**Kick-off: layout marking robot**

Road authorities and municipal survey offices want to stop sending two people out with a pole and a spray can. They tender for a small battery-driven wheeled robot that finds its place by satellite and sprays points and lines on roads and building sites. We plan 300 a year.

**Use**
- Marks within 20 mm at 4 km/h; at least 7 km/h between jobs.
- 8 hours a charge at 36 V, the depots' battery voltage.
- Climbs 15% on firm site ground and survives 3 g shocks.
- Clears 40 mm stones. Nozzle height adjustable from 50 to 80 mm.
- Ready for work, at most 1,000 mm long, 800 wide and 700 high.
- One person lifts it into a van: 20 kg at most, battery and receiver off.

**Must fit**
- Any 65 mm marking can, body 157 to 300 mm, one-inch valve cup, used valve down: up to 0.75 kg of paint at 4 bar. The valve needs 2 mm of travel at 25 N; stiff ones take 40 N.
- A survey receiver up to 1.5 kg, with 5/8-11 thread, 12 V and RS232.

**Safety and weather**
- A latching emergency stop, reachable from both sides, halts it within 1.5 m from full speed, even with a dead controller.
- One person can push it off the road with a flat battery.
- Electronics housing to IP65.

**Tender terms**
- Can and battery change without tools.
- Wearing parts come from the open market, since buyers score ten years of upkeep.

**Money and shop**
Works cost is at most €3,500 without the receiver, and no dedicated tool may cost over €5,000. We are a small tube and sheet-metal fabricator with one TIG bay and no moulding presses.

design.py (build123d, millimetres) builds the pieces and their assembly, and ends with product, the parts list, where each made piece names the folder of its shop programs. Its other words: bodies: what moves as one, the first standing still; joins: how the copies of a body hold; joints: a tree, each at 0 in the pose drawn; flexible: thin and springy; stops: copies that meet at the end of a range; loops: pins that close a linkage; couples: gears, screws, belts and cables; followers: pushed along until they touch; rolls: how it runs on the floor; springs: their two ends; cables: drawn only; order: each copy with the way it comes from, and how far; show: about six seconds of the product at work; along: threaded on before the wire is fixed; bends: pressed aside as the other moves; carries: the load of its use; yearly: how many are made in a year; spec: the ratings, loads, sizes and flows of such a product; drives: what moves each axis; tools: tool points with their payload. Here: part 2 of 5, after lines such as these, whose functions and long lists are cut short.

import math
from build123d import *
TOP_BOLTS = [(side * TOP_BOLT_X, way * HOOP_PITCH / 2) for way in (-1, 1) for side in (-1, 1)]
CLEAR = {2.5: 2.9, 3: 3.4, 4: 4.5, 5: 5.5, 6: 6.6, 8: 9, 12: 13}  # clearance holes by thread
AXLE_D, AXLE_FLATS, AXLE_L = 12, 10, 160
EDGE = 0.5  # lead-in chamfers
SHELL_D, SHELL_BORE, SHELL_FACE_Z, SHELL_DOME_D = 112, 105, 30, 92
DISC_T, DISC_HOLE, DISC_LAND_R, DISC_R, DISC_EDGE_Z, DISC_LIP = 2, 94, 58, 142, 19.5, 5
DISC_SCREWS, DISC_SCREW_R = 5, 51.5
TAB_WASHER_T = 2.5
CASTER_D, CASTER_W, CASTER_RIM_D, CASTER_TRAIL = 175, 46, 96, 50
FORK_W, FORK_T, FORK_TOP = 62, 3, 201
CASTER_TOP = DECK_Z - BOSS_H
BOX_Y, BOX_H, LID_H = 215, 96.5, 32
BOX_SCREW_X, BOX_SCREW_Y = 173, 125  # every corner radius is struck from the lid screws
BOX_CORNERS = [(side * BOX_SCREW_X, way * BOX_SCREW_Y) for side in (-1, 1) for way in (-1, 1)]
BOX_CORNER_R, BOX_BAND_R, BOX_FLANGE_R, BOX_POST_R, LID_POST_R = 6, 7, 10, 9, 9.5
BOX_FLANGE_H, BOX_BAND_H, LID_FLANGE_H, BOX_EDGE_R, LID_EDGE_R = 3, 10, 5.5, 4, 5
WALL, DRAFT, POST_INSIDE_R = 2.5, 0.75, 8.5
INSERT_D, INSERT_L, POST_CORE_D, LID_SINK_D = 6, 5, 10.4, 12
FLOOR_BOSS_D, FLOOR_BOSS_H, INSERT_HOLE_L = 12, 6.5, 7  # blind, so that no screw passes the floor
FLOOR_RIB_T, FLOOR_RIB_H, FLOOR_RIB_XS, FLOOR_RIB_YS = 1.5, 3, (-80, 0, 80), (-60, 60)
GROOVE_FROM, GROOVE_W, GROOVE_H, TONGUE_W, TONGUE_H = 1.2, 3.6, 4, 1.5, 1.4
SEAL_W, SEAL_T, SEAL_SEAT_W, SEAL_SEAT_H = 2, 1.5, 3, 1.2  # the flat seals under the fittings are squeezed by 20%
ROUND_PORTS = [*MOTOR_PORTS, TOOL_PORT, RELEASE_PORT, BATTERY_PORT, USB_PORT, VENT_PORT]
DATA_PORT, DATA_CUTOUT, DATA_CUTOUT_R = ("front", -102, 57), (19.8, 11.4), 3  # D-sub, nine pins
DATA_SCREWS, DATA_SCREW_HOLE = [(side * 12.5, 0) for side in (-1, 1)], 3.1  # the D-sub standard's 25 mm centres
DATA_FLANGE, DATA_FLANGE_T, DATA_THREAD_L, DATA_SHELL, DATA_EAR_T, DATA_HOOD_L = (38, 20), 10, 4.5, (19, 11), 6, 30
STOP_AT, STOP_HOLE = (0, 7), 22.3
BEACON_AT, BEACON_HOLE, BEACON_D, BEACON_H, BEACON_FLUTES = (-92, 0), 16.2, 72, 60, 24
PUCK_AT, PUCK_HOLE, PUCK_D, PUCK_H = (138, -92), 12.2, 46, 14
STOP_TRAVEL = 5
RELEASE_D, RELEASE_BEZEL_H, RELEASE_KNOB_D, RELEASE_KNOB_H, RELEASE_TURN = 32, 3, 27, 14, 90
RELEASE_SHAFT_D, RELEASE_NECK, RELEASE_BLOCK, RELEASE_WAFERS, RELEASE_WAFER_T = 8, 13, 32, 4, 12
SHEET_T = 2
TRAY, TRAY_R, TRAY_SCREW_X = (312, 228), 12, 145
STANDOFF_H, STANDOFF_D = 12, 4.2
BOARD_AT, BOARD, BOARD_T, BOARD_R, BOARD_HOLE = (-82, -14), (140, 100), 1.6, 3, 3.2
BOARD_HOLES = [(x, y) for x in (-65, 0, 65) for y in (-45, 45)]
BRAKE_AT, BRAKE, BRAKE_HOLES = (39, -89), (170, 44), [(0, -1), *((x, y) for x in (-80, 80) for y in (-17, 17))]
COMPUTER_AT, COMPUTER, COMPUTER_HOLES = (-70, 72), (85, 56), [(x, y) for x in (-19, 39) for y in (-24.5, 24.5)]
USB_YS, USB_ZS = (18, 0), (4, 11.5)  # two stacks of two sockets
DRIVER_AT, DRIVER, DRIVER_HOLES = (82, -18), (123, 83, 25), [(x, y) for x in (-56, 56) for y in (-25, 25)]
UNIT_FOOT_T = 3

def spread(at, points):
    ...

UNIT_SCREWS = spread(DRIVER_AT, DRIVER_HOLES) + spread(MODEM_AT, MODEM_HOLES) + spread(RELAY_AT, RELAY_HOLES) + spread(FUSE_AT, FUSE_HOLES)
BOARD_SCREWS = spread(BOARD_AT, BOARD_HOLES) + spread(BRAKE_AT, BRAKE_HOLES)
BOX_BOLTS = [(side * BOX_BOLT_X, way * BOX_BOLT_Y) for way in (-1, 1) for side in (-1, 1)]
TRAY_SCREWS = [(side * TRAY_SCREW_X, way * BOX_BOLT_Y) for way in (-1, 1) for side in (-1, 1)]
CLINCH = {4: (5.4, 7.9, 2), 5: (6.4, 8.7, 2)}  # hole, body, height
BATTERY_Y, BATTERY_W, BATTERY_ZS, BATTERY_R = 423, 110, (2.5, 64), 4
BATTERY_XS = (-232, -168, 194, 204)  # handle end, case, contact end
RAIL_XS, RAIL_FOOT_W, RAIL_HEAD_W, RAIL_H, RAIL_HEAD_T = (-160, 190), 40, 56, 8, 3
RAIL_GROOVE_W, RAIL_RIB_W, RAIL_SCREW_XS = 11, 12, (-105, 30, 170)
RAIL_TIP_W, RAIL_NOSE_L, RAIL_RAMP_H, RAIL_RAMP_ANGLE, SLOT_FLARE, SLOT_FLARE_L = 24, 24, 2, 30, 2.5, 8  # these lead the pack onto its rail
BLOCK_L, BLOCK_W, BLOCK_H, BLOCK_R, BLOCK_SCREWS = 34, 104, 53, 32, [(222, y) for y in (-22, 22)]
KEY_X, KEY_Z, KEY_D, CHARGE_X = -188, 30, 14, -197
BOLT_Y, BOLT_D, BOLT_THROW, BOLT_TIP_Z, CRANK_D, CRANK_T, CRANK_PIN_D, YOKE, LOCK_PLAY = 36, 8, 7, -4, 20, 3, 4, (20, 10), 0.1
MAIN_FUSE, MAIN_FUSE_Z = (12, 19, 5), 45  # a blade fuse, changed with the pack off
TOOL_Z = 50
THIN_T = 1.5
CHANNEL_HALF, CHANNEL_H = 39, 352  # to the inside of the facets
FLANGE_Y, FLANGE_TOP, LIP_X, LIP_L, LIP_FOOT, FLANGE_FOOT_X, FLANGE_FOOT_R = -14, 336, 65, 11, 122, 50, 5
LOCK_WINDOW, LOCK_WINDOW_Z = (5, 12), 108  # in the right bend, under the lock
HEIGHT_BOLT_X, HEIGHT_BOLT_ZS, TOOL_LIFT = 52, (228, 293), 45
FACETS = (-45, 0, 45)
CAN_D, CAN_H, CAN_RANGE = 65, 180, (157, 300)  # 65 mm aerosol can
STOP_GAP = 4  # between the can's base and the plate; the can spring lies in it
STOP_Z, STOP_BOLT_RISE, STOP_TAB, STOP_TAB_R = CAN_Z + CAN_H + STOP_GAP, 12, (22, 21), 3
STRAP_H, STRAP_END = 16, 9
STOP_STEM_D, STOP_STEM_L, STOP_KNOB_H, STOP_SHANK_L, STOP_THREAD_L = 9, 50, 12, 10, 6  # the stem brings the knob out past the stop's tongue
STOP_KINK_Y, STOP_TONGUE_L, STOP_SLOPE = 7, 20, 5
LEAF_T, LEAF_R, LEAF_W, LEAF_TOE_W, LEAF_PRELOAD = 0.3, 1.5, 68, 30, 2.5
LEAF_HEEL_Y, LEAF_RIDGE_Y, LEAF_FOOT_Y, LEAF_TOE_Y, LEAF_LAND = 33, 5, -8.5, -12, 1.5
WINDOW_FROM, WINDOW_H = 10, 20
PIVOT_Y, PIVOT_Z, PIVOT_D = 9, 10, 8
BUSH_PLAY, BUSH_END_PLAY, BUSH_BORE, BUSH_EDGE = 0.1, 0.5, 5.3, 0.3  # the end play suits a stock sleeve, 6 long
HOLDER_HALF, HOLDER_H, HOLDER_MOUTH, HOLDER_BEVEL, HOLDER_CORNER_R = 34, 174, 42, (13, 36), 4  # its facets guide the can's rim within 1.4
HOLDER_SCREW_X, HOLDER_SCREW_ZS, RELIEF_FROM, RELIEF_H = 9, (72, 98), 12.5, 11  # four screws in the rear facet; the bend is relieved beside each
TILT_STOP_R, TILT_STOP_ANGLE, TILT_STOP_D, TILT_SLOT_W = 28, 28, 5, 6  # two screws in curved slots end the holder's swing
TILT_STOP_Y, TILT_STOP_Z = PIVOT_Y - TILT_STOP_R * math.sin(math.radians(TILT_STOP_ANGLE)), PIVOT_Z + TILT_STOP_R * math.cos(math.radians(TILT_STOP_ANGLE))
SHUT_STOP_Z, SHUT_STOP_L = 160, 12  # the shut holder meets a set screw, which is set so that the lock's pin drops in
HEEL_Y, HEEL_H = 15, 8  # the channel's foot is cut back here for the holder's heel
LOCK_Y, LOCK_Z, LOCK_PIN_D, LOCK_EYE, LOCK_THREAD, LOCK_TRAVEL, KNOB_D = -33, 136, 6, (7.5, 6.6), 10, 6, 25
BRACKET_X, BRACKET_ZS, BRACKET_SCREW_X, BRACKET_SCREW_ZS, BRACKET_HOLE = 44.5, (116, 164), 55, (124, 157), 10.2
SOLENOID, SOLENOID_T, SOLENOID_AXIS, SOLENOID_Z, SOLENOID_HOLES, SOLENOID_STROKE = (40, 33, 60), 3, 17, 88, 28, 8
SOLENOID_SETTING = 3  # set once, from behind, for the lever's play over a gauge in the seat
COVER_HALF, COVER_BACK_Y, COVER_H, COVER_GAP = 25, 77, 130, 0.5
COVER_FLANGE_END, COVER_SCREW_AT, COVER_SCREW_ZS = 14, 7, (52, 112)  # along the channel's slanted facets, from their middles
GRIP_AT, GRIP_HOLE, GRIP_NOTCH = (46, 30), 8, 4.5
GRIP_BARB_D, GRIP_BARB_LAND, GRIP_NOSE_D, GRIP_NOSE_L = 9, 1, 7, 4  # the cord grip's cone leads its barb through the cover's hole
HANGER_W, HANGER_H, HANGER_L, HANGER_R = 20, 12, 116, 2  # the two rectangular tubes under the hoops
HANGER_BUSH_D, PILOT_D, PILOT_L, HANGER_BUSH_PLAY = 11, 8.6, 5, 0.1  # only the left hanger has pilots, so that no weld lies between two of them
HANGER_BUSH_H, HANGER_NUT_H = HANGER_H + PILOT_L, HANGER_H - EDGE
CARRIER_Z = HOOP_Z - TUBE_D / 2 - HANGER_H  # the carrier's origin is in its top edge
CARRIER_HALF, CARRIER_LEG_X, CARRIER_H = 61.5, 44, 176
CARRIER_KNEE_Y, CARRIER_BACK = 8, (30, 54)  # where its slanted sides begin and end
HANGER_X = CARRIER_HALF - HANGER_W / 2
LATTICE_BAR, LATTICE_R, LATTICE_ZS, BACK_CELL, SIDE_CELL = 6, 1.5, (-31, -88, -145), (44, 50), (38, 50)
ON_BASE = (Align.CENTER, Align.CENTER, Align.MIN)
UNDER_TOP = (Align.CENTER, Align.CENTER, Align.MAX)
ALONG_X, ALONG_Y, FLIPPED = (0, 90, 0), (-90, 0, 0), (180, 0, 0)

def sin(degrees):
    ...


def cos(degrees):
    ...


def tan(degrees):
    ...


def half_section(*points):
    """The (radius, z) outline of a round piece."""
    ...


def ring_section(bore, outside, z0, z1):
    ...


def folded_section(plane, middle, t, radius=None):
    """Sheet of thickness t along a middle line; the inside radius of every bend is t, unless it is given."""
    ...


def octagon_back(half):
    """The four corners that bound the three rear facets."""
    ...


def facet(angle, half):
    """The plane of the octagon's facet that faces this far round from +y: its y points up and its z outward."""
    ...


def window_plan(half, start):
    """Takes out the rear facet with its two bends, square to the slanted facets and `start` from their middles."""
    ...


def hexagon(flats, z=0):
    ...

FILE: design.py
DISC_MIDDLE = [(DISC_HOLE / 2, SHELL_FACE_Z + DISC_T / 2), (DISC_LAND_R, SHELL_FACE_Z + DISC_T / 2), (DISC_R, DISC_EDGE_Z), (DISC_R + DISC_LIP, DISC_EDGE_Z - 2 * DISC_LIP)]


def make_wheel_disc():
    """Covers the outer side only, so that the tyre's valve is reached from the inner."""
    with BuildPart() as disc:
        revolve(folded_section(Plane.XZ, DISC_MIDDLE, DISC_T), Axis.Z)
        split(bisect_by=Plane.XY.offset(DISC_EDGE_Z - DISC_LIP))
        with PolarLocations(DISC_SCREW_R, DISC_SCREWS):
            Hole(CLEAR[3] / 2)
    return disc.part


def make_tab_washer():
    with BuildPart() as washer:
        with BuildSketch():
            Circle(12)
            with BuildSketch(mode=Mode.SUBTRACT):
                Circle(AXLE_D / 2 + 0.1)
                Rectangle(20, AXLE_FLATS + 0.1, mode=Mode.INTERSECT)
        extrude(amount=TAB_WASHER_T)
        with Locations((9, 0, 0)):
            Box(2.5, AXLE_FLATS, 4, align=UNDER_TOP)  # stands in the plate's slot
    return washer.part


# ================================================================ Caster
def make_caster_swivel():
    with BuildPart() as swivel:
        revolve(half_section((6, CASTER_TOP), (22, CASTER_TOP), (25, CASTER_TOP - 3), (25, FORK_TOP), (12, FORK_TOP), (12, FORK_TOP - 6.1), (20, FORK_TOP - 6.1),
                             (20, FORK_TOP - 12), (14, FORK_TOP - 15), (6, FORK_TOP - 15)), Axis.Z)
    return swivel.part


def make_caster_fork():
    axle = (-CASTER_TRAIL, CASTER_D / 2)
    with BuildPart() as fork:
        with BuildSketch(Plane.XY.offset(FORK_TOP)):
            Circle(FORK_W / 2)
            Rectangle(FORK_W, 70, align=(Align.CENTER, Align.MAX))
        extrude(amount=-130)
        fillet(fork.edges().group_by(Axis.Z)[-1].filter_by(lambda e: e.center().Y > -69), 6)
        with BuildSketch(Plane.XY.offset(FORK_TOP - 6)):
            Circle(FORK_W / 2 - FORK_T)
            Rectangle(FORK_W - 2 * FORK_T, 80, align=(Align.CENTER, Align.MAX))
        extrude(amount=-130, mode=Mode.SUBTRACT)
        with BuildSketch(Plane.YZ):
            with BuildLine():
                Polyline((18, 172), (32, 176), (32, FORK_TOP + 1), (-27, FORK_TOP + 1))
                back = ThreePointArc((-27, FORK_TOP + 1), (-52, 155), (axle[0] - 13, axle[1]))
                eye = ThreePointArc(back @ 1, (axle[0] - 2, axle[1] - 13), (axle[0] + 12, axle[1] - 5))
                ThreePointArc(eye @ 1, (-14, 136), (18, 172))
            make_face()
            with Locations(axle):
                Circle(4, mode=Mode.SUBTRACT)
        extrude(amount=FORK_W, both=True, mode=Mode.INTERSECT)
        with Locations((0, 0, FORK_TOP)):
            Cylinder(12.04, 14, mode=Mode.SUBTRACT)
    return fork.part


def make_caster_axle():
    """Bolt, spacers and nut."""
    half = FORK_W / 2
    with BuildPart() as axle:
        Cylinder(4, FORK_W + 16)
        for way in (-1, 1):
            extrude(hexagon(13, way * half), way * 6)
            revolve(ring_section(0, 11, way * 22, way * (half - FORK_T)), Axis.Z)
    return axle.part


def make_caster_rim():
    r = CASTER_RIM_D / 2
    side = [(9, 15), (11, 15), (11, 22), (16, 22), (18, 4), (r - 6, 4), (r - 3, 18), (r + 3, 19), (r + 3, 16), (r, 16)]
    with BuildPart() as rim:
        revolve(half_section(*side, *reversed([(x, -z) for x, z in side])), Axis.Z)
        with PolarLocations(30, 5):
            Box(29, 4, 30)
    return rim.part


def make_caster_tyre():
    r, half, seat = CASTER_D / 2, CASTER_W / 2, CASTER_RIM_D / 2
    with BuildPart() as tyre:
        with BuildSketch(Plane.XZ):
            with BuildLine():
                ThreePointArc((r - half, -half), (r, 0), (r - half, half))
                Polyline((r - half, half), (seat + 6, half - 3), (seat + 3.2, 16), (seat, 16), (seat, -16), (seat + 3.2, -16), (seat + 6, 3 - half), (r - half, -half))
            make_face()
            with Locations((r - 21, 0)):
                Circle(15, mode=Mode.SUBTRACT)
            with Locations((r - half, 0)), PolarLocations(half, 4, -42, 84, endpoint=True):
                Rectangle(4, 2, mode=Mode.SUBTRACT)  # tread grooves
        revolve(axis=Axis.Z)
    return tyre.part


# ================================================================ Electronics box: a stock enclosure, which its supplier machines and paints
def box_outline(radius, plane):
    with BuildSketch(plane) as outline:
        RectangleRounded(2 * (BOX_SCREW_X + radius), 2 * (BOX_SCREW_Y + radius), radius)
    return outline.sketch


def seal_line(start, width):
    """A band round the box's room, which passes inside the corner screws."""
    with BuildSketch() as room:
        Rectangle(2 * (BOX_SCREW_X + BOX_CORNER_R - WALL), 2 * (BOX_SCREW_Y + BOX_CORNER_R - WALL))
        with Locations(*BOX_CORNERS):
            Circle(BOX_FLANGE_R, mode=Mode.SUBTRACT)
    with BuildSketch() as band:
        offset(room.sketch, start + width)
        add(offset(room.sketch, start, mode=Mode.PRIVATE), mode=Mode.SUBTRACT)
    return band.sketch


def wall_place(wall, along, depth, *_):
    """A place on the box's drafted wall: z points outward, and y up the wall."""
    inset = BOX_CORNER_R - depth * tan(DRAFT)
    origin, turn = {"front": ((along, -BOX_SCREW_Y - inset), 0), "rear": ((along, BOX_SCREW_Y + inset), 180),
                    "right": ((BOX_SCREW_X + inset, along), 90), "left": ((-BOX_SCREW_X - inset, along), -90)}[wall]
    return Pos(*origin, -depth) * Rot(0, 0, turn) * Rot(90 + DRAFT, 0, 0)


DOWNWARD = Plane((0, 0, 0), x_dir=(1, 0, 0), z_dir=(0, 0, -1))


def make_box():
    depth = BOX_H - WALL
    tongue = seal_line(GROOVE_FROM + (GROOVE_W - TONGUE_W) / 2, TONGUE_W)
    with BuildPart() as room:
        extrude(box_outline(BOX_CORNER_R - WALL, DOWNWARD), depth, taper=DRAFT)
        fillet(room.edges().group_by(Axis.Z)[0], BOX_EDGE_R - WALL)
        with Locations(*BOX_CORNERS):
            Cone(POST_INSIDE_R + depth * tan(DRAFT), POST_INSIDE_R, depth, align=UNDER_TOP, mode=Mode.SUBTRACT)
        with Locations((0, 0, -depth)):
            with Locations(*BOX_BOLTS, *TRAY_SCREWS):
                Cone(FLOOR_BOSS_D / 2 + FLOOR_BOSS_H * tan(DRAFT), FLOOR_BOSS_D / 2, FLOOR_BOSS_H, align=ON_BASE, mode=Mode.SUBTRACT)
            with Locations(*((x, 0) for x in FLOOR_RIB_XS)):
                Box(FLOOR_RIB_T, 3 * BOX_SCREW_Y, FLOOR_RIB_H, align=ON_BASE, mode=Mode.SUBTRACT)
            with Locations(*((0, y) for y in FLOOR_RIB_YS)):
                Box(3 * BOX_SCREW_X, FLOOR_RIB_T, FLOOR_RIB_H, align=ON_BASE, mode=Mode.SUBTRACT)
    with BuildPart() as box:
        extrude(box_outline(BOX_CORNER_R, DOWNWARD), BOX_H, taper=DRAFT)
        fillet(box.edges().group_by(Axis.Z)[0], BOX_EDGE_R)
        extrude(box_outline(BOX_BAND_R, DOWNWARD), BOX_BAND_H, taper=DRAFT)
        extrude(box_outline(BOX_FLANGE_R, DOWNWARD), BOX_FLANGE_H, taper=DRAFT)
        with Locations(*BOX_CORNERS):
            Cone(BOX_POST_R - BOX_H * tan(DRAFT), BOX_POST_R, BOX_H, align=UNDER_TOP)
        add(room.part, mode=Mode.SUBTRACT)
        with Locations(*BOX_CORNERS):
            Cylinder(INSERT_D / 2, INSERT_L, align=UNDER_TOP, mode=Mode.SUBTRACT)
            with Locations((0, 0, -INSERT_L)):  # the posts are cored from below
                Cone(POST_CORE_D / 2 + (BOX_H - INSERT_L) * tan(DRAFT), POST_CORE_D / 2, BOX_H - INSERT_L, align=UNDER_TOP, mode=Mode.SUBTRACT)
        with Locations((0, 0, -BOX_H)), Locations(*BOX_BOLTS):
            Cylinder(INSERT_D / 2, INSERT_HOLE_L, align=ON_BASE, mode=Mode.SUBTRACT)
        with Locations((0, 0, FLOOR_BOSS_H - depth)), Locations(*TRAY_SCREWS):
            Cylinder(INSERT_D / 2, INSERT_HOLE_L, align=UNDER_TOP, mode=Mode.SUBTRACT)
        extrude(tongue, TONGUE_H)
        for port in ROUND_PORTS:
            with Locations(wall_place(*port)):
                Cylinder(port[3] / 2, 3 * WALL, mode=Mode.SUBTRACT)
        with BuildSketch(Plane(wall_place(*DATA_PORT))):
            RectangleRounded(*DATA_CUTOUT, DATA_CUTOUT_R)
            with Locations(*DATA_SCREWS):
                Circle(DATA_SCREW_HOLE / 2)
        extrude(amount=2 * WALL, both=True, mode=Mode.SUBTRACT)
    return box.part


def make_lid():
    depth = LID_H - WALL
    groove = seal_line(GROOVE_FROM, GROOVE_W)
    with BuildPart() as room:
        extrude(box_outline(BOX_CORNER_R - WALL, Plane.XY), depth, taper=DRAFT)
        fillet(room.edges().group_by(Axis.Z)[-1], LID_EDGE_R - WALL)
        with Locations(*BOX_CORNERS):
            Cone(BOX_FLANGE_R, BOX_FLANGE_R + depth * tan(DRAFT), depth, align=ON_BASE, mode=Mode.SUBTRACT)
    with BuildPart() as lid:
        extrude(box_outline(BOX_CORNER_R, Plane.XY), LID_H, taper=DRAFT)
        fillet(lid.edges().group_by(Axis.Z)[-1], LID_EDGE_R)
        extrude(box_outline(BOX_BAND_R, Plane.XY), BOX_BAND_H, taper=DRAFT)
        extrude(box_outline(BOX_FLANGE_R, Plane.XY), LID_FLANGE_H, taper=DRAFT)
        with Locations(*BOX_CORNERS):
            Cone(LID_POST_R, LID_POST_R - LID_H * tan(DRAFT), LID_H, align=ON_BASE)
        add(room.part, mode=Mode.SUBTRACT)
        extrude(groove, GROOVE_H, mode=Mode.SUBTRACT)
        with Locations(*BOX_CORNERS):
            Hole(CLEAR[5] / 2)
            with Locations((0, 0, LID_FLANGE_H)):
                Cone(LID_SINK_D / 2, LID_SINK_D / 2 + LID_H * tan(DRAFT), LID_H, align=ON_BASE, mode=Mode.SUBTRACT)
        for at, hole in ((STOP_AT, STOP_HOLE), (BEACON_AT, BEACON_HOLE), (PUCK_AT, PUCK_HOLE)):
            with Locations(at):
                Hole(hole / 2)
    return lid.part


def make_lid_gasket():
    """Drawn at its free thickness, between the floor of the lid's groove and the box's narrow tongue, which squeeze it by 35%."""
    outline = seal_line(GROOVE_FROM, GROOVE_W)
    with BuildPart() as gasket:
        extrude(outline, GROOVE_H)
    return gasket.part


def make_lid_screw():
    head = LID_H - LID_FLANGE_H - 1.5
    with BuildPart() as screw:
        Cylinder(5, head, align=ON_BASE)
        Cylinder(2.5, LID_FLANGE_H + INSERT_L + 1.5, align=UNDER_TOP)
        with Locations((0, 0, head)), PolarLocations(0, 2, 0, 180):
            Box(7, 1.4, 5, mode=Mode.SUBTRACT)
    return screw.part


def make_tray():
    """Carries the electronics, and spreads the motor driver's heat."""
    with BuildPart() as tray:
        with BuildSketch():
            RectangleRounded(*TRAY, TRAY_R)
            for places, hole in ((TRAY_SCREWS, CLEAR[5]), (UNIT_SCREWS, CLINCH[4][0]), (BOARD_SCREWS + spread(COMPUTER_AT, COMPUTER_HOLES), STANDOFF_D)):
                with Locations(*places):
                    Circle(hole / 2, mode=Mode.SUBTRACT)
        extrude(amount=SHEET_T)
    return tray.part


def bare_board(size, holes):
    with BuildSketch() as outline:
        RectangleRounded(*size, BOARD_R)
        with Locations(*holes):
            Circle(BOARD_HOLE / 2, mode=Mode.SUBTRACT)
    return outline.sketch


def make_control_board():
    with BuildPart() as board:
        extrude(bare_board(BOARD, BOARD_HOLES), BOARD_T)
    return board.part


def make_brake_board():
    with BuildPart() as board:
        extrude(bare_board(BRAKE, BRAKE_HOLES), BOARD_T)
    return board.part


def make_computer():
    with BuildPart() as computer:
        with BuildSketch():
            RectangleRounded(*COMPUTER, 3)
            with Locations(*COMPUTER_HOLES):
                Circle(CLEAR[2.5] / 2, mode=Mode.SUBTRACT)
        extrude(amount=BOARD_T)
        for at, size in (*(((-34, y), (17, 14, 15.5)) for y in USB_YS), ((-32, -18), (19, 16, 13)), ((10, 24), (50, 5, 8)), ((12, -3), (15, 15, 7)), ((-6, -3), (10, 14, 1.5))):
            with Locations((*at, BOARD_T)):
                Box(*size, align=ON_BASE)  # USB stacks, network socket, pin header, processor and memory
        with Locations(*((-COMPUTER[0] / 2, y, BOARD_T + z) for y in USB_YS for z in USB_ZS)):
            Box(18, 12.5, 5, mode=Mode.SUBTRACT)
    return computer.part


def make_motor_driver():
    length, width, height = DRIVER
    with BuildPart() as driver:
        Box(length, width, UNIT_FOOT_T, align=ON_BASE)
        Box(length - 24, width - 20, height, align=ON_BASE)
        with Locations((0, 0, height)), GridLocations(8, 0, 11, 1):
            Box(4, width, 10, mode=Mode.SUBTRACT)  # fins
        with Locations((0, 0, UNIT_FOOT_T)), GridLocations(50, width - 10, 2, 2):
            Box(40, 10, 16, align=ON_BASE)  # plugs: two motors on one side, supply and serial line on the other
        with Locations(*DRIVER_HOLES):
            Hole(CLEAR[4] / 2)
    return driver.part


def make_footed_unit(size, holes):
    """A moulded case on a foot with two screw holes: modem, relay and fuse holder."""
    with BuildPart() as unit:
        Box(*size, align=ON_BASE)
        fillet(unit.edges().filter_by(Axis.Z), 2)
        with BuildSketch():
            SlotCenterToCenter(2 * holes[1][1], 10, rotation=90)
            with Locations(*holes):
                Circle(CLEAR[4] / 2, mode=Mode.SUBTRACT)
        extrude(amount=UNIT_FOOT_T)
    return unit.part


# ================================================================ Fittings: the panel's outer face is z = 0
def make_panel_nut(thread, flats, height):
    with BuildPart() as nut:
        extrude(hexagon(flats, -WALL), -height)
        Hole(thread / 2)
    return nut.part


def seal_ring(thread, width, z0, z1):
    """The section of a flat seal round a fitting's thread, or of its seat."""
    middle = thread + SEAL_SEAT_W + 1
    return ring_section(middle - width, middle + width, z0, z1)


def make_panel_seal(thread):
    """Drawn at its free thickness."""
    with BuildPart() as seal:
        revolve(seal_ring(thread, SEAL_W, SEAL_SEAT_H - SEAL_T, SEAL_SEAT_H), Axis.Z)
    return seal.part


GLAND_L = 25


def make_gland():
    with BuildPart() as gland:
        revolve(half_section((0, -9), (10, -9), (10, 0), (11.8, 0), (11.8, 17), (10.5, 22), (7, GLAND_L), (0, GLAND_L)), Axis.Z)
        extrude(hexagon(24, 1), 4.5)
        extrude(hexagon(24, 7), 9)
        Hole(4.5)
    return gland.part


def make_vent():
    """Its membrane lets the box breathe, so that sun and showers don't pump water past the seals."""
    with BuildPart() as vent:
        revolve(ring_section(0, 12, -10, 0), Axis.Z)
        extrude(hexagon(17), 3)
        revolve(half_section((0, 3), (8, 3), (8, 6), (6.5, 7.5), (0, 7.5)), Axis.Z)
        revolve(ring_section(0, 7, -10, 2.5), Axis.Z, mode=Mode.SUBTRACT)
        with Locations((0, 0, 4)), PolarLocations(7, 6):
            Box(5, 3, 1.2, mode=Mode.SUBTRACT)
    return vent.part


MOTOR_PLUG_L = 40


def make_motor_socket():
    with BuildPart() as socket:
        revolve(half_section((0, -12), (8, -12), (8, 0), (10.5, 0), (10.5, 2.5), (7.5, 2.5), (7.5, 12), (5.5, 12), (5.5, 3), (0, 3)), Axis.Z)
        with Locations((0, 5.5, 3)):
            Box(2, 2, 9, align=ON_BASE)  # key
    return socket.part


def make_motor_plug():
    """Moulded onto the motor's lead, which carries the inner axle nut and its washer when the wheel is off."""
    with BuildPart() as plug:
        revolve(half_section((0, 3), (5.45, 3), (5.45, 12), (7.5, 12), (7.5, 17), (7, 28), (4.2, MOTOR_PLUG_L), (0, MOTOR_PLUG_L)), Axis.Z)
        with Locations((0, 5.5, 3)):
            Box(2.2, 2.2, 9, align=ON_BASE, mode=Mode.SUBTRACT)  # keyway
    return plug.part


def make_capped_socket():
    with BuildPart() as socket:
        revolve(half_section((0, -16), (8, -16), (8, -10), (11, -10), (11, 0), (14.5, 0), (14.5, 2.5), (13, 2.5), (13, 3.5), (14, 3.5), (14, 11), (12.5, 12.5), (0, 12.5)), Axis.Z)
        with Locations((0, 0, 8)), PolarLocations(14.6, 12):
            Cylinder(1.4, 10, mode=Mode.SUBTRACT)
    return socket.part


def make_tool_socket():
    with BuildPart() as socket:
        revolve(half_section((0, -13), (6.5, -13), (6.5, 0), (9.5, 0), (9.5, 2.5), (7, 2.5), (7, 11), (5, 11), (5, 3), (0, 3)), Axis.Z)
    return socket.part


def make_tool_plug():
    with BuildPart() as plug:
        revolve(half_section((0, 3), (5, 3), (5, 11), (7, 11), (7, 16), (7.8, 16), (7, 36), (6, 36), (6, 46), (0, 46)), Axis.Z)
    return plug.part


def make_plug_ring(bore, z0, z1):
    with BuildPart() as ring:
        revolve(ring_section(bore, 19, z0, z1), Axis.Z)
        chamfer(ring.edges().filter_by(GeomType.CIRCLE).group_by(SortBy.RADIUS)[-1], 1.5)
        with Locations((0, 0, (z0 + z1) / 2)), PolarLocations(10.2, 8):
            Cylinder(1.5, z1 - z0, mode=Mode.SUBTRACT)
    return ring.part


def data_seal_outline(width, z):
    """A band round the D-sub's opening and both its screws."""
    length, height = (size - SEAL_SEAT_W - 2 for size in DATA_FLANGE)
    with BuildSketch(Plane.XY.offset(z)) as band:
        RectangleRounded(length + width, height + width, 2 + width / 2)
        RectangleRounded(length - width, height - width, 2 - width / 2, mode=Mode.SUBTRACT)
    return band.sketch


def make_data_socket():
    """Two screws from inside draw it onto its seal; the plug's jack screws go into blind threads of their own."""
    with BuildPart() as socket:
        with BuildSketch():
            RectangleRounded(*DATA_FLANGE, 4)
        extrude(amount=DATA_FLANGE_T)
        with BuildSketch(Plane.XY.offset(-9)):
            RectangleRounded(*DATA_SHELL, DATA_CUTOUT_R)
        extrude(amount=9 + DATA_FLANGE_T + DATA_EAR_T)
        extrude(data_seal_outline(SEAL_SEAT_W, 0), SEAL_SEAT_H, mode=Mode.SUBTRACT)
        with Locations(*((x, y, z) for x, y in DATA_SCREWS for z in (0, DATA_FLANGE_T - DATA_THREAD_L))):
            Cylinder(1.5, DATA_THREAD_L, align=ON_BASE, mode=Mode.SUBTRACT)
    return socket.part


def make_data_seal():
    with BuildPart() as seal:
        extrude(data_seal_outline(SEAL_W, SEAL_SEAT_H - SEAL_T), SEAL_T)
    return seal.part


def make_data_plug():
    right = [(17, 0), (17, DATA_EAR_T), (9.5, DATA_EAR_T), (9.5, 20), (6, DATA_HOOD_L)]
    with BuildPart() as plug:
        with BuildSketch(Plane.XZ):
            Polygon(*right, *reversed([(-x, z) for x, z in right]), align=None)
        extrude(amount=8, both=True)
        with BuildSketch():
            RectangleRounded(DATA_SHELL[0] + 0.1, DATA_SHELL[1] + 0.1, DATA_CUTOUT_R)
        extrude(amount=DATA_EAR_T, mode=Mode.SUBTRACT)
        with Locations(*DATA_SCREWS):
            Cylinder(DATA_SCREW_HOLE / 2, DATA_EAR_T, align=ON_BASE, mode=Mode.SUBTRACT)
    return plug.part


JACK_SCREW_L = DATA_EAR_T + DATA_THREAD_L - 1


def make_jack_screw():
    with BuildPart() as screw:
        Cylinder(2.6, 16, align=ON_BASE)
        Cylinder(1.5, JACK_SCREW_L, align=UNDER_TOP)
        with Locations((0, 0, 16)):
            Box(6, 0.8, 3, mode=Mode.SUBTRACT)
    return screw.part


def make_stop_body():
    with BuildPart() as body:
        revolve(half_section((0, -13), (11, -13), (11, 0), (16, 0), (16, 17), (14.5, 19), (9.1, 19), (9.1, 5), (0, 5)), Axis.Z)
        revolve(seal_ring(22, SEAL_SEAT_W, 0, SEAL_SEAT_H), Axis.Z, mode=Mode.SUBTRACT)
    return body.part


def make_stop_head():
    with BuildPart() as head:
        revolve(half_section((0, 5 + STOP_TRAVEL), (9, 5 + STOP_TRAVEL), (9, 25), (17, 25), (19.5, 30), (19.5, 39), (0, 39)), Axis.Z)
        fillet(head.edges().sort_by(Axis.Z)[-1], 3)
    return head.part


def make_stop_contacts():
    with BuildPart() as contacts:
        with Locations((0, 0, -13)):
            Box(29.5, 29.5, 6, align=UNDER_TOP)
            with Locations((-5, 0, -6), (5, 0, -6)):
                Box(9.7, 38, 28, align=UNDER_TOP)
    return contacts.part


def make_release_body():
    """Turned to its second tick, this switch takes the brake off the motors, so that the robot can be pushed."""
    with BuildPart() as body:
        revolve(ring_section(0, 22, -RELEASE_NECK, 0), Axis.Z)
        Cylinder(RELEASE_D / 2, RELEASE_BEZEL_H, align=ON_BASE)
        chamfer(body.edges().sort_by(Axis.Z)[-1], EDGE)
        revolve(seal_ring(22, SEAL_SEAT_W, 0, SEAL_SEAT_H), Axis.Z, mode=Mode.SUBTRACT)
        Hole(RELEASE_SHAFT_D / 2 + 0.05)
        with Locations((0, 0, RELEASE_BEZEL_H)), PolarLocations(RELEASE_D / 2, 2, 90, -RELEASE_TURN, endpoint=True):
            Box(RELEASE_D - RELEASE_KNOB_D, 1, 2 * EDGE, mode=Mode.SUBTRACT)  # ticks
    return body.part


def make_release_knob():
    top = RELEASE_BEZEL_H + RELEASE_KNOB_H
    with BuildPart() as knob:
        revolve(ring_section(0, RELEASE_KNOB_D, RELEASE_BEZEL_H, top), Axis.Z)
        chamfer(knob.edges().sort_by(Axis.Z)[-1], 3 * EDGE)
        with PolarLocations(RELEASE_KNOB_D / 2 + 0.6, 12, 15):
            Cylinder(1.6, top, align=ON_BASE, mode=Mode.SUBTRACT)  # flutes
        with Locations((0, RELEASE_KNOB_D / 2, top)):
            Box(1, RELEASE_KNOB_D / 2, 2 * EDGE, mode=Mode.SUBTRACT)  # pointer
        revolve(ring_section(0, RELEASE_SHAFT_D, -RELEASE_NECK, RELEASE_BEZEL_H), Axis.Z)
    return knob.part


def make_release_contacts():
    """Four wafers of two poles: the six phases, the relays' supply, and a line to the controller."""
    with BuildPart() as contacts:
        with BuildSketch(Plane.XY.offset(-RELEASE_NECK)):
            RectangleRounded(RELEASE_BLOCK, RELEASE_BLOCK, 3)
        extrude(amount=-RELEASE_WAFERS * RELEASE_WAFER_T)
        with Locations(*((0, 0, -RELEASE_NECK - k * RELEASE_WAFER_T) for k in range(1, RELEASE_WAFERS))), PolarLocations(RELEASE_BLOCK / 2, 4):
            Box(1, RELEASE_BLOCK, 1, mode=Mode.SUBTRACT)
    return contacts.part


def make_beacon_base():
    with BuildPart() as base:
        revolve(half_section((0, -12), (8, -12), (8, 0), (BEACON_D / 2, 0), (BEACON_D / 2, 8), (0, 8)), Axis.Z)
        revolve(seal_ring(16, SEAL_SEAT_W, 0, SEAL_SEAT_H), Axis.Z, mode=Mode.SUBTRACT)
    return base.part


def make_beacon_lamp():
    with BuildPart() as lamp:
        extrude(hexagon(22, 8), 34)
        with Locations((0, 0, 18), (0, 0, 32)), PolarLocations(11, 6, 30):
            Box(3, 5, 5)
    return lamp.part


def make_beacon_dome():
    r, shoulder = BEACON_D / 2 - 2, 30
    with BuildPart() as dome:
        for inset, mode in ((0, Mode.ADD), (2, Mode.SUBTRACT)):
            with BuildSketch(Plane.XZ):
                with BuildLine():
                    side = Polyline((0, BEACON_H - inset), (0, 8), (r - inset, 8), (r - 3 - inset, shoulder))
                    TangentArc((0, BEACON_H - inset), side @ 1, tangent=(1, 0))
                make_face()
            revolve(axis=Axis.Z, mode=mode)
        with PolarLocations(r + 2, BEACON_FLUTES), Locations(Location((0, 0, 11), (0, -8, 0))):
            Cylinder(3, shoulder, align=ON_BASE, mode=Mode.SUBTRACT)
    return dome.part


def make_puck():
    with BuildPart() as puck:
        Cylinder(PUCK_D / 2, PUCK_H, align=ON_BASE)
        fillet(puck.edges().sort_by(Axis.Z)[-1], 3)
        Cylinder(6, 12, align=UNDER_TOP)
        revolve(seal_ring(12, SEAL_SEAT_W, 0, SEAL_SEAT_H), Axis.Z, mode=Mode.SUBTRACT)
    return puck.part


# ================================================================ Battery
def rail_outline():
    """The extrusion's whole section: a T with a groove each side of the screw rib."""
    foot, head, rib, neck = RAIL_FOOT_W / 2, RAIL_HEAD_W / 2, RAIL_RIB_W / 2, RAIL_H - RAIL_HEAD_T
    right = [(rib, 0), (rib, neck), (rib + RAIL_GROOVE_W, neck), (rib + RAIL_GROOVE_W, 0), (foot, 0), (foot, neck), (head, neck), (head, RAIL_H)]
    return right + [(-y, z) for y, z in reversed(right)]


def rail_nose(past):
    """The outline of the rail's pointed end, run on `past` its sides."""
    spread_y = (RAIL_HEAD_W - RAIL_TIP_W) / 2
    x, y = RAIL_XS[0] + RAIL_NOSE_L * (1 + past / spread_y), RAIL_HEAD_W / 2 + past
    return [(x, -y), (RAIL_XS[0], -RAIL_TIP_W / 2), (RAIL_XS[0], RAIL_TIP_W / 2), (x, y)]


def make_battery_rail():
    nose = rail_nose(RAIL_H)
    with BuildPart(mode=Mode.PRIVATE) as taper:
        with BuildSketch(Plane.XY.offset(RAIL_H - RAIL_RAMP_H)) as plan:
            Polygon(*reversed(nose), (2 * RAIL_XS[1], nose[0][1]), (2 * RAIL_XS[1], nose[-1][1]), align=None)
        extrude(plan.sketch, RAIL_RAMP_H, taper=90 - RAIL_RAMP_ANGLE)
        extrude(plan.sketch, -RAIL_H)
    with BuildPart() as rail:
        with BuildSketch(Plane.YZ.offset(RAIL_XS[0])):
            Polygon(*rail_outline(), align=None)
        extrude(amount=RAIL_XS[1] - RAIL_XS[0])
        add(taper.part, mode=Mode.INTERSECT)
        with Locations(*((x, 0) for x in RAIL_SCREW_XS)):
            Hole(2.5)
    return rail.part


T_SLOT = [(RAIL_FOOT_W + 0.5, RAIL_H), (RAIL_HEAD_W + 1, RAIL_HEAD_T + 0.3)]  # width and height of its neck and its head

def battery_section(x, grow=0):
    low, high = BATTERY_ZS
    with BuildSketch(Plane.YZ.offset(x)) as section:
        with Locations((0, (low + high) / 2)):
            RectangleRounded(BATTERY_W + 2 * grow, high - low + 2 * grow, BATTERY_R + grow)
        with Locations((0, RAIL_H)):  # T-slot for the rail
            for size in T_SLOT:
                Rectangle(*size, align=(Align.CENTER, Align.MAX), mode=Mode.SUBTRACT)
    return section.sketch


CELL_D, CELL_L, CELL_PITCH, CELL_FLOOR, CELL_ROOM, HOLDER_T = 18.4, 65, 18.6, RAIL_H + 2, 52, 2
CELLS_END = BATTERY_XS[1] + 5 * (CELL_L + HOLDER_T) + HOLDER_T
CASE_PORTS, CASE_PORT_L, CAP_SEAT = [(side * 50, z) for side in (-1, 1) for z in (BATTERY_ZS[0] + 5, BATTERY_ZS[1] - 5)], 10, 4  # the end caps' screws
CAP_SCREWS = [[Location((x + way * CAP_SEAT, y, z), (0, way * 90, 0)) for y, z in CASE_PORTS] for x, way in ((BATTERY_XS[1], -1), (BATTERY_XS[2], 1))]


def make_battery_case():
    with BuildPart() as case:
        extrude(battery_section(BATTERY_XS[1]), BATTERY_XS[2] - BATTERY_XS[1])
        with BuildSketch(Plane.YZ.offset(BATTERY_XS[1])), Locations((0, CELL_FLOOR)):
            RectangleRounded(BATTERY_W - 4, CELL_ROOM, 2, align=(Align.CENTER, Align.MIN))
            with Locations(*((y, z - CELL_FLOOR) for y, z in CASE_PORTS)):
                Circle(3.5, mode=Mode.SUBTRACT)
        extrude(amount=BATTERY_XS[2] - BATTERY_XS[1], mode=Mode.SUBTRACT)
        with Locations(*CAP_SCREWS[0], *CAP_SCREWS[1]):
            Cylinder(1.5, CAP_SEAT + CASE_PORT_L, align=UNDER_TOP, mode=Mode.SUBTRACT)
    return case.part


def make_battery_cells():
    """Sixty 18650 cells, ten in series by six, in five staggered bundles between their holders."""
    rows = [((-1) ** k * CELL_PITCH / 4, CELL_FLOOR + CELL_ROOM / 2 + (k - 1) * CELL_PITCH * sin(60)) for k in range(3)]
    with BuildPart() as cells:
        for k in range(6):
            with BuildSketch(Plane.YZ.offset(BATTERY_XS[1] + k * (CELL_L + HOLDER_T))), Locations((0, CELL_FLOOR + CELL_ROOM / 2)):
                Rectangle(BATTERY_W - 20, CELL_ROOM)
                Rectangle(BATTERY_W - 4, CELL_ROOM - 20)
            extrude(amount=HOLDER_T)
        with BuildSketch(Plane.YZ.offset(BATTERY_XS[1])), Locations(*rows), GridLocations(CELL_PITCH, 0, 4, 1):
            Circle(CELL_D / 2)
        extrude(amount=CELLS_END - BATTERY_XS[1])
    return cells.part


def make_battery_guard():
    """The pack's protection board, taped to the last holder."""
    with BuildPart() as board:
        with Locations(Location((CELLS_END, 0, CELL_FLOOR + CELL_ROOM / 2), ALONG_X)):
            Box(44, 84, BOARD_T, align=ON_BASE)
            with GridLocations(0, 13, 1, 6):
                Box(15, 10, 6, align=ON_BASE)
    return board.part


def make_battery_contact_cap():
    with BuildPart() as cap:
        extrude(battery_section(BATTERY_XS[2], 1), BATTERY_XS[3] - BATTERY_XS[2])
        chamfer(cap.faces().sort_by(Axis.X)[-1].edges().filter_by(lambda e: e.center().Z > RAIL_H + 4), 0.8)
        for width, height in T_SLOT:  # the slot's mouth is flared
            for x, flare in ((BATTERY_XS[3] - SLOT_FLARE_L, 0), (BATTERY_XS[3], SLOT_FLARE)):
                with BuildSketch(Plane.YZ.offset(x)), Locations((0, RAIL_H - height / 2)):
                    Rectangle(width + 2 * flare, height + 2 * flare)
            loft(mode=Mode.SUBTRACT)
        with Locations(*((BATTERY_XS[3], y, KEY_Z) for y in (-12, 12))):
            Box(16, 2, 12.6, mode=Mode.SUBTRACT)  # mouths of the clamp contacts
        with Locations(*CAP_SCREWS[1]):
            Cylinder(CLEAR[3] / 2, CAP_SEAT, align=UNDER_TOP, mode=Mode.SUBTRACT)
            Cylinder(3.1, BATTERY_XS[3] - BATTERY_XS[2], align=ON_BASE, mode=Mode.SUBTRACT)
    return cap.part


CRANK_Y = BOLT_Y + BOLT_D / 2 + LOCK_PLAY
KEY_L = BATTERY_W / 2 + 3 - CRANK_Y
YOKE_AT = (KEY_X + BOLT_THROW / 2, BOLT_Y, KEY_Z - BOLT_THROW)


def make_battery_lock_cap():
    length = BATTERY_XS[1] - BATTERY_XS[0]
    with BuildPart() as cap:
        with Locations((BATTERY_XS[1], 0, BATTERY_ZS[0])):
            Box(length, BATTERY_W + 2, BATTERY_ZS[1] - BATTERY_ZS[0], align=(Align.MAX, Align.CENTER, Align.MIN))
        fillet(cap.edges().filter_by(Axis.Z).group_by(Axis.X)[0], 16)
        fillet(cap.edges().filter_by(lambda e: e.center().X < BATTERY_XS[1] - 1 and abs(e.tangent_at().Z) < 0.1), BATTERY_R)
        with Locations((BATTERY_XS[0], 0, 10)):
            Box(30, 60, 36, mode=Mode.SUBTRACT)  # hand grip
        with Locations(Location((KEY_X, CRANK_Y, KEY_Z), ALONG_Y)):
            Cylinder(11, KEY_L, align=ON_BASE)
            Cylinder((KEY_D + LOCK_PLAY) / 2, KEY_L, align=ON_BASE, mode=Mode.SUBTRACT)
            Cylinder(CRANK_D / 2 + LOCK_PLAY, CRANK_T + LOCK_PLAY, align=ON_BASE, mode=Mode.SUBTRACT)
        with Locations(Vector(YOKE_AT) + (0, 0, BOLT_THROW / 2)):
            Box(YOKE[0] + 2 * LOCK_PLAY, BOLT_D + 2 * LOCK_PLAY, YOKE[1] + BOLT_THROW, mode=Mode.SUBTRACT)
        with Locations((KEY_X, BOLT_Y)):
            Cylinder((BOLT_D + LOCK_PLAY) / 2, YOKE_AT[2], align=ON_BASE, mode=Mode.SUBTRACT)  # this bore takes the bolt's shear
        with Locations(Location((CHARGE_X, -BATTERY_W / 2 - 1, KEY_Z + 6), ALONG_Y)):
            Cylinder(10, 6)  # cap of the charge socket
        with Locations(*CAP_SCREWS[0]):
            Cylinder(CLEAR[3] / 2, CAP_SEAT, align=UNDER_TOP, mode=Mode.SUBTRACT)
            Cylinder(3.1, length, align=ON_BASE, mode=Mode.SUBTRACT)
    return cap.part


def make_battery_key():
    """Key, lock barrel and crank. Locked, the crank stands at its dead centre, so that no push on the bolt turns it."""
    with BuildPart() as key:
        with Locations(Rot(ALONG_Y)):
            Cylinder(KEY_D / 2, KEY_L, align=ON_BASE)
            Cylinder(CRANK_D / 2, CRANK_T, align=ON_BASE)
        with Locations(Location((0, 0, -BOLT_THROW), ALONG_Y)):
            Cylinder(CRANK_PIN_D / 2, BOLT_D - 1, align=UNDER_TOP)
        with BuildSketch(Plane.YZ), Locations((KEY_L + 11, 0)):
            RectangleRounded(18, 22, 6)
            Rectangle(26, 7)
        extrude(amount=2, both=True)
    return key.part


def make_battery_bolt():
    """Shot straight down through the deck, square to the way that the pack slides."""
    with BuildPart() as bolt:
        with Locations((KEY_X, BOLT_Y, BOLT_TIP_Z)):
            Cylinder(BOLT_D / 2, YOKE_AT[2] - BOLT_TIP_Z, align=ON_BASE)
        chamfer(bolt.edges().sort_by(Axis.Z)[0], 2 * EDGE)
        with Locations(YOKE_AT):
            Box(YOKE[0], BOLT_D, YOKE[1])
        with BuildSketch(Plane.XZ.offset(-BOLT_Y)), Locations((YOKE_AT[0], YOKE_AT[2])):
            SlotCenterToCenter(BOLT_THROW + 1, CRANK_PIN_D + LOCK_PLAY)
        extrude(amount=BOLT_D, both=True, mode=Mode.SUBTRACT)
    return bolt.part


def make_contact_block():
    with BuildPart() as block:
        with Locations((BATTERY_XS[3], 0)):
            Box(BLOCK_L, BLOCK_W, BLOCK_H, align=(Align.MIN, Align.CENTER, Align.MIN))
        fillet(block.edges().filter_by(Axis.Z).group_by(Axis.X)[-1], BLOCK_R)
        fillet(block.edges().group_by(Axis.Z)[-1].filter_by(lambda e: e.center().X > BATTERY_XS[3] + 0.5), 2)
        with Locations(*((BATTERY_XS[3], y, KEY_Z) for y in (-12, 12))):
            Box(14, 1.5, 12)  # blades
        with Locations(*BLOCK_SCREWS):
            Cylinder(2.5, 12, align=ON_BASE, mode=Mode.SUBTRACT)
        with Locations((BATTERY_XS[3], 0, MAIN_FUSE_Z)):
            Box(*MAIN_FUSE, align=(Align.MIN, Align.CENTER, Align.CENTER), mode=Mode.SUBTRACT)
            Box(8, MAIN_FUSE[1] + 12, MAIN_FUSE[2] + 4, mode=Mode.SUBTRACT)  # room for the fingers
    return block.part


def make_main_fuse():
    with BuildPart() as fuse:
        Box(MAIN_FUSE[0] - 1, *MAIN_FUSE[1:], align=(Align.MAX, Align.CENTER, Align.CENTER))
    return fuse.part


# ================================================================ Spray tool
def lattice(plane, cell, slopes):
    """Triangular windows: a cell less its diagonal bars."""
    with BuildSketch(plane) as windows:
        with Locations(*((0, z) for z in LATTICE_ZS)):
            Rectangle(*cell)
        for z, signs in zip(LATTICE_ZS, slopes):
            with Locations((0, z)):
                for sign in signs:
                    Rectangle(math.hypot(*cell), LATTICE_BAR, rotation=sign * math.degrees(math.atan2(cell[1], cell[0])), mode=Mode.SUBTRACT)
        fillet(windows.vertices(), LATTICE_R)
    return windows.sketch


HEIGHT_BOLTS = [(side * HEIGHT_BOLT_X, z) for z in HEIGHT_BOLT_ZS for side in (-1, 1)]


CARRIER_LEG_Y = FLANGE_Y + 1.5 * SHEET_T


def make_carrier():
    t = SHEET_T
    side = CARRIER_HALF - t / 2
    knee, heel = Vector(side, CARRIER_KNEE_Y), Vector(CARRIER_BACK)
    right = [CARRIER_BACK, (side, CARRIER_KNEE_Y), (side, CARRIER_LEG_Y), (CARRIER_LEG_X, CARRIER_LEG_Y)]
    with BuildPart() as carrier:
        extrude(folded_section(Plane.XY.offset(-CARRIER_H), [(-x, y) for x, y in reversed(right)] + right, t), CARRIER_H)
        extrude(lattice(Plane.XZ.offset(-heel.Y), BACK_CELL, [(-1, 1)] * 3), t, both=True, mode=Mode.SUBTRACT)
        slant = Plane((knee + heel) / 2, x_dir=heel - knee, z_dir=(heel - knee).cross(Vector(0, 0, 1)))
        windows = extrude(lattice(slant, SIDE_CELL, [(1,), (-1,), (1,)]), t, both=True, mode=Mode.SUBTRACT)
        mirror(windows, Plane.YZ, mode=Mode.SUBTRACT)
        with Locations(*(Location((x, CARRIER_LEG_Y, z + TOOL_Z - CARRIER_Z), ALONG_Y) for x, z in HEIGHT_BOLTS)):
            Cylinder(CLINCH[5][0] / 2, t, mode=Mode.SUBTRACT)
    return carrier.part


HANGER_BOLTS = [(x - HANGER_X, y) for x, y in TOP_BOLTS if x > 0]


def make_hanger():
    with BuildPart() as hanger:
        with BuildSketch(Plane.XZ):
            RectangleRounded(HANGER_W, HANGER_H, HANGER_R)
            offset(amount=-THIN_T, mode=Mode.SUBTRACT)
        extrude(amount=HANGER_L / 2, both=True)
        with Locations(*HANGER_BOLTS):
            Cylinder((PILOT_D + HANGER_BUSH_PLAY) / 2, HANGER_H, align=ON_BASE, mode=Mode.SUBTRACT)
            Cylinder((HANGER_BUSH_D + HANGER_BUSH_PLAY) / 2, HANGER_H, align=UNDER_TOP, mode=Mode.SUBTRACT)
    return hanger.part


def hanger_insert(height):
    """Welded into a hanger and tapped for a top bolt. Its shoulder bears under the upper wall."""
    with BuildPart() as insert:
        Cylinder(HANGER_BUSH_D / 2, HANGER_H - THIN_T, align=ON_BASE)
        Cylinder(PILOT_D / 2, height, align=ON_BASE)
        chamfer(insert.edges().sort_by(Axis.Z)[-1], EDGE)
        Hole(3)
    return insert.part


def make_hanger_bush():
    """Its pilot enters a hoop's sleeve with 0.3 of play all round."""
    return hanger_insert(HANGER_BUSH_H)


def make_hanger_nut():
    """Ends under the hanger's face; its bolt has 1.6 of play all round in the sleeve."""
    return hanger_insert(HANGER_NUT_H)


def cover_screw_places(half):
    """On the channel's slanted facets, `half` from the can's axis; z points outward."""
    return [facet(side * 45, half).location * Pos(-side * COVER_SCREW_AT, z) for side in (-1, 1) for z in COVER_SCREW_ZS]


def shut_stop_place(y):
    return facet(0, y).location * Pos(0, SHUT_STOP_Z)


def make_channel():
    t = SHEET_T
    half, flange, lip, lip_start = CHANNEL_HALF + t / 2, FLANGE_Y + t / 2, LIP_X - t / 2, LIP_X - 2 * t
    right = [(half, flange), (lip, flange), (lip, FLANGE_Y + LIP_L)]
    with BuildPart() as channel:
        extrude(folded_section(Plane.XY, [(-x, y) for x, y in reversed(right)] + octagon_back(half) + right, t), CHANNEL_H)
        with Locations((0, FLANGE_Y + 2 * t, FLANGE_TOP)):  # the flanges end under the facets' top
            Box(3 * LIP_X, 4 * t, CHANNEL_H, align=(Align.CENTER, Align.MAX, Align.MIN), mode=Mode.SUBTRACT)
        with BuildSketch(Plane.XZ):
            for side in (-1, 1):
                Polygon((side * FLANGE_FOOT_X, 0), (side * 2 * LIP_X, 0), (side * 2 * LIP_X, LIP_FOOT), (side * lip_start, LIP_FOOT), align=None)
                with Locations((side * LIP_X, CHANNEL_H)):
                    Rectangle(4 * t, 2 * (CHANNEL_H - FLANGE_TOP))
            with Locations(*((x, z - TOOL_LIFT / 2) for x, z in HEIGHT_BOLTS)):
                SlotCenterToCenter(TOOL_LIFT, CLEAR[5], rotation=90)
            with Locations(*((BRACKET_SCREW_X, z) for z in BRACKET_SCREW_ZS)):
                Circle(CLEAR[3] / 2)
        extrude(amount=-FLANGE_Y, mode=Mode.SUBTRACT)
        fillet([e for e in channel.edges().filter_by(Axis.Y).group_by(Axis.Z)[0] if abs(abs(e.center().X) - FLANGE_FOOT_X) < 0.01], FLANGE_FOOT_R)
        with Locations((CHANNEL_HALF, FLANGE_Y, LOCK_WINDOW_Z)):
            Box(2 * LOCK_WINDOW[0], 2 * LOCK_WINDOW[0], LOCK_WINDOW[1], mode=Mode.SUBTRACT)
        with BuildSketch(facet(0, CHANNEL_HALF)):
            with Locations((0, STOP_Z + STOP_BOLT_RISE - CAN_H + sum(CAN_RANGE) / 2)):
                SlotCenterToCenter(CAN_RANGE[1] - CAN_RANGE[0], CLEAR[5], rotation=90)
        extrude(amount=t, mode=Mode.SUBTRACT)
        extrude(window_plan(CHANNEL_HALF, WINDOW_FROM), WINDOW_H, mode=Mode.SUBTRACT)  # the lever reaches through here
        with Locations((0, HEEL_Y)):
            Box(2 * LIP_X, CHANNEL_HALF, HEEL_H, align=(Align.CENTER, Align.MIN, Align.MIN), mode=Mode.SUBTRACT)
        for y, z, hole in ((PIVOT_Y, PIVOT_Z, PIVOT_D + BUSH_PLAY), (TILT_STOP_Y, TILT_STOP_Z, CLINCH[TILT_STOP_D][0])):
            with Locations((0, y, z)):
                Cylinder(hole / 2, 2 * (CHANNEL_HALF + t), rotation=ALONG_X, mode=Mode.SUBTRACT)
        for places, nut in ((cover_screw_places(half), 4), ([shut_stop_place(half)], 5)):
            with Locations(*places):
                Cylinder(CLINCH[nut][0] / 2, t, mode=Mode.SUBTRACT)
    return channel.part


SOLENOID_SCREW_ZS = [SOLENOID_Z + way * SOLENOID_HOLES / 2 for way in (-1, 1)]


def make_solenoid_cover():
    """Carries the solenoid, and comes off the channel with it and its lead."""
    t, bend = SHEET_T, 2 * SHEET_T
    side, back, facets = COVER_HALF - t / 2, COVER_BACK_Y - t / 2, CHANNEL_HALF + t + COVER_GAP
    flange = CHANNEL_HALF + 1.5 * t
    knee, tip = flange * math.sqrt(2) - side, facet(45, flange).from_local_coords((-COVER_FLANGE_END, 0, 0))
    front, flat = knee + bend, COVER_HALF - bend
    with BuildPart() as cover:
        right = [(side, back), (side, knee), (tip.X, tip.Y)]
        extrude(folded_section(Plane.XY, [(-x, y) for x, y in reversed(right)] + right, t), COVER_H - bend - t)
        with Locations((-side, front, 0), (side, front, 0)):
            Box(t, COVER_BACK_Y - bend - front, COVER_H - t - COVER_GAP, align=(Align.CENTER, Align.MIN, Align.MIN))
        extrude(folded_section(Plane.YZ, [(back, COVER_H - 2 * bend), (back, COVER_H - t / 2), (facets, COVER_H - t / 2)], t), flat, both=True)
        with BuildSketch(Plane.XY.offset(COVER_H - t)):
            right = [(facets * tan(22.5), facets), (COVER_HALF, facets * math.sqrt(2) - COVER_HALF), (COVER_HALF, COVER_BACK_Y - bend)]
            Polygon(*right, *reversed([(-x, y) for x, y in right]), align=None)
        extrude(amount=t)
        with BuildSketch(Plane.YZ.offset(-side)), Locations(GRIP_AT):  # the lead is laid in through this notch
            Circle(GRIP_HOLE / 2)
            Rectangle(GRIP_NOTCH, COVER_H, align=(Align.CENTER, Align.MAX))
        extrude(amount=t, both=True, mode=Mode.SUBTRACT)
        with BuildSketch(facet(0, back)), Locations(*((0, z) for z in SOLENOID_SCREW_ZS)):
            SlotCenterToCenter(SOLENOID_SETTING, CLEAR[4], rotation=90)
        extrude(amount=t, both=True, mode=Mode.SUBTRACT)
        with Locations(*cover_screw_places(flange)):
            Cylinder(CLEAR[4] / 2, t, mode=Mode.SUBTRACT)
    return cover.part


def make_cord_grip():
    """Moulded onto the solenoid's lead and snapped in from outside; its groove passes a pull on the lead into the cover. z points inward."""
    land = SHEET_T / 2 + GRIP_BARB_LAND
    barb = [(GRIP_BARB_D / 2, 0), (GRIP_BARB_D / 2, land), (GRIP_NOSE_D / 2, land + GRIP_NOSE_L), (2, land + GRIP_NOSE_L)]
    with BuildPart() as grip:
        revolve(half_section((2, -14), (3, -14), (4.5, -3), (6, -3), (6, 0), *barb), Axis.Z)
        revolve(ring_section(GRIP_HOLE, 14, -SHEET_T / 2, SHEET_T / 2), Axis.Z, mode=Mode.SUBTRACT)
    return grip.part


def tab_back(angle):
    """The can spring's tab lies between the channel and the stop's middle tab."""
    return CHANNEL_HALF - (0 if angle else LEAF_T)


def make_can_stop():
    """Its tongue slopes down toward the can's base, and backs the can spring. The middle tab is clamped; the slanted ones guide it."""
    t, (width, height) = SHEET_T, STOP_TAB
    edge = tab_back(0) - 2 * t
    tabs = []
    for angle in FACETS:
        upright = tab_back(angle) - t / 2
        with BuildPart() as tab:
            extrude(folded_section(Plane.YZ, [(edge - t, t / 2), (upright, t / 2), (upright, height)], t), width / 2, both=True)
            fillet(tab.edges().filter_by(Axis.Y).group_by(Axis.Z)[-1], STOP_TAB_R)
            if not angle:
                with Locations(Location((0, upright, STOP_BOLT_RISE), ALONG_Y)):
                    Cylinder(CLEAR[5] / 2, t, mode=Mode.SUBTRACT)
        tabs.append(tab.part.rotate(Axis.Z, angle))
    with BuildPart() as stop:
        with BuildSketch():
            Polygon((-edge, STOP_KINK_Y + t), *octagon_back(edge), (edge, STOP_KINK_Y + t), align=None)
        extrude(amount=t, dir=(0, 0, 1))
        tip = (STOP_KINK_Y - STOP_TONGUE_L * cos(STOP_SLOPE), t / 2 - STOP_TONGUE_L * sin(STOP_SLOPE))
        extrude(folded_section(Plane.YZ, [(STOP_KINK_Y + t, t / 2), (STOP_KINK_Y, t / 2), tip], t), edge, both=True)
        add(tabs)
    return stop.part


def leaf_line(preload=0):
    """The middle line of the can spring, from its tab to its toe: as it lies on the can, or free, with its preload."""
    back, under = CHANNEL_HALF - LEAF_T / 2, -LEAF_T / 2
    toe = [(y, under - (STOP_KINK_Y - y) * tan(STOP_SLOPE)) for y in (LEAF_FOOT_Y, LEAF_TOE_Y)]
    return [(back, STOP_TAB[1]), (back, under), (LEAF_RIDGE_Y, -STOP_GAP - under - preload), *toe]


def make_can_spring():
    """A bow under the stop. The can's rim runs up its front slope as the holder shuts; its ridge then keeps the can on its seat against the valve's force."""
    # 21 N and 200 MPa a millimetre: 52 N on the can, 31 N on one that is 1 mm short, and 970 MPa as one that is 1 mm long swings under it.
    tab = STOP_TAB[0] / 2
    right = [(tab, 2 * CHANNEL_HALF), (tab, LEAF_HEEL_Y), (LEAF_W / 2, LEAF_RIDGE_Y + LEAF_LAND), (LEAF_W / 2, LEAF_RIDGE_Y - LEAF_LAND),
             (LEAF_TOE_W / 2, LEAF_FOOT_Y + LEAF_LAND), (LEAF_TOE_W / 2, 2 * LEAF_TOE_Y)]
    with BuildPart() as spring:
        extrude(folded_section(Plane.YZ, leaf_line(), LEAF_T, LEAF_R), LEAF_W, both=True)
        with BuildSketch():
            Polygon(*right, *reversed([(-x, y) for x, y in right]), align=None)
        extrude(amount=2 * STOP_TAB[1], both=True, mode=Mode.INTERSECT)
        fillet(spring.edges().filter_by(Axis.Y).group_by(Axis.Z)[-1], STOP_TAB_R)
        with Locations(Location((0, CHANNEL_HALF, STOP_BOLT_RISE), ALONG_Y)):
            Cylinder(CLEAR[5] / 2, SHEET_T, mode=Mode.SUBTRACT)
    return spring.part


STRAP_HALF = CHANNEL_HALF + 1.5 * SHEET_T


def make_can_stop_strap():
    """Carries the can stop's nut behind the channel; its slanted ends keep it from turning with the knob."""
    t, end = SHEET_T, facet(FACETS[-1], STRAP_HALF).from_local_coords((-STRAP_END, 0, 0))
    with BuildPart() as strap:
        extrude(folded_section(Plane.XY.offset(-STRAP_H / 2), [(-end.X, end.Y), *octagon_back(STRAP_HALF)[1:3], (end.X, end.Y)], t), STRAP_H)
        with Locations(facet(0, STRAP_HALF).location):
            Cylinder(CLINCH[5][0] / 2, t, mode=Mode.SUBTRACT)
    return strap.part


def make_can_stop_knob():
    """Sets the can stop by hand. Origin on its shoulder; z points toward the hand."""
    r, stem, top = KNOB_D / 2, STOP_STEM_D / 2, STOP_STEM_L + STOP_KNOB_H
    with BuildPart() as knob:
        revolve(half_section((0, -STOP_SHANK_L), (2.5, -STOP_SHANK_L), (2.5, 0), (stem, 0), (stem, STOP_STEM_L), (r - 3 * EDGE, STOP_STEM_L), (r, STOP_STEM_L + 3 * EDGE),
                             (r, top - 3 * EDGE), (r - 3 * EDGE, top), (0, top)), Axis.Z)
        with Locations((0, 0, STOP_STEM_L)), PolarLocations(r + 0.6, 12):
            Cylinder(1.6, STOP_KNOB_H, align=ON_BASE, mode=Mode.SUBTRACT)  # flutes
    return knob.part


def relief_plan(z):
    """Takes out the holder's two rear bends, square to the facets on either side."""
    right = [facet(angle, HOLDER_HALF).from_local_coords((way * RELIEF_FROM, 0, depth)) for angle, way, depth in ((0, -1, -1), (45, 1, -1), (45, 1, 4), (0, -1, 4))]
    with BuildSketch(Plane.XY.offset(z)) as plan:
        Polygon(*((p.X, p.Y) for p in right), align=None)
        mirror(about=Plane.YZ)
    return plan.sketch
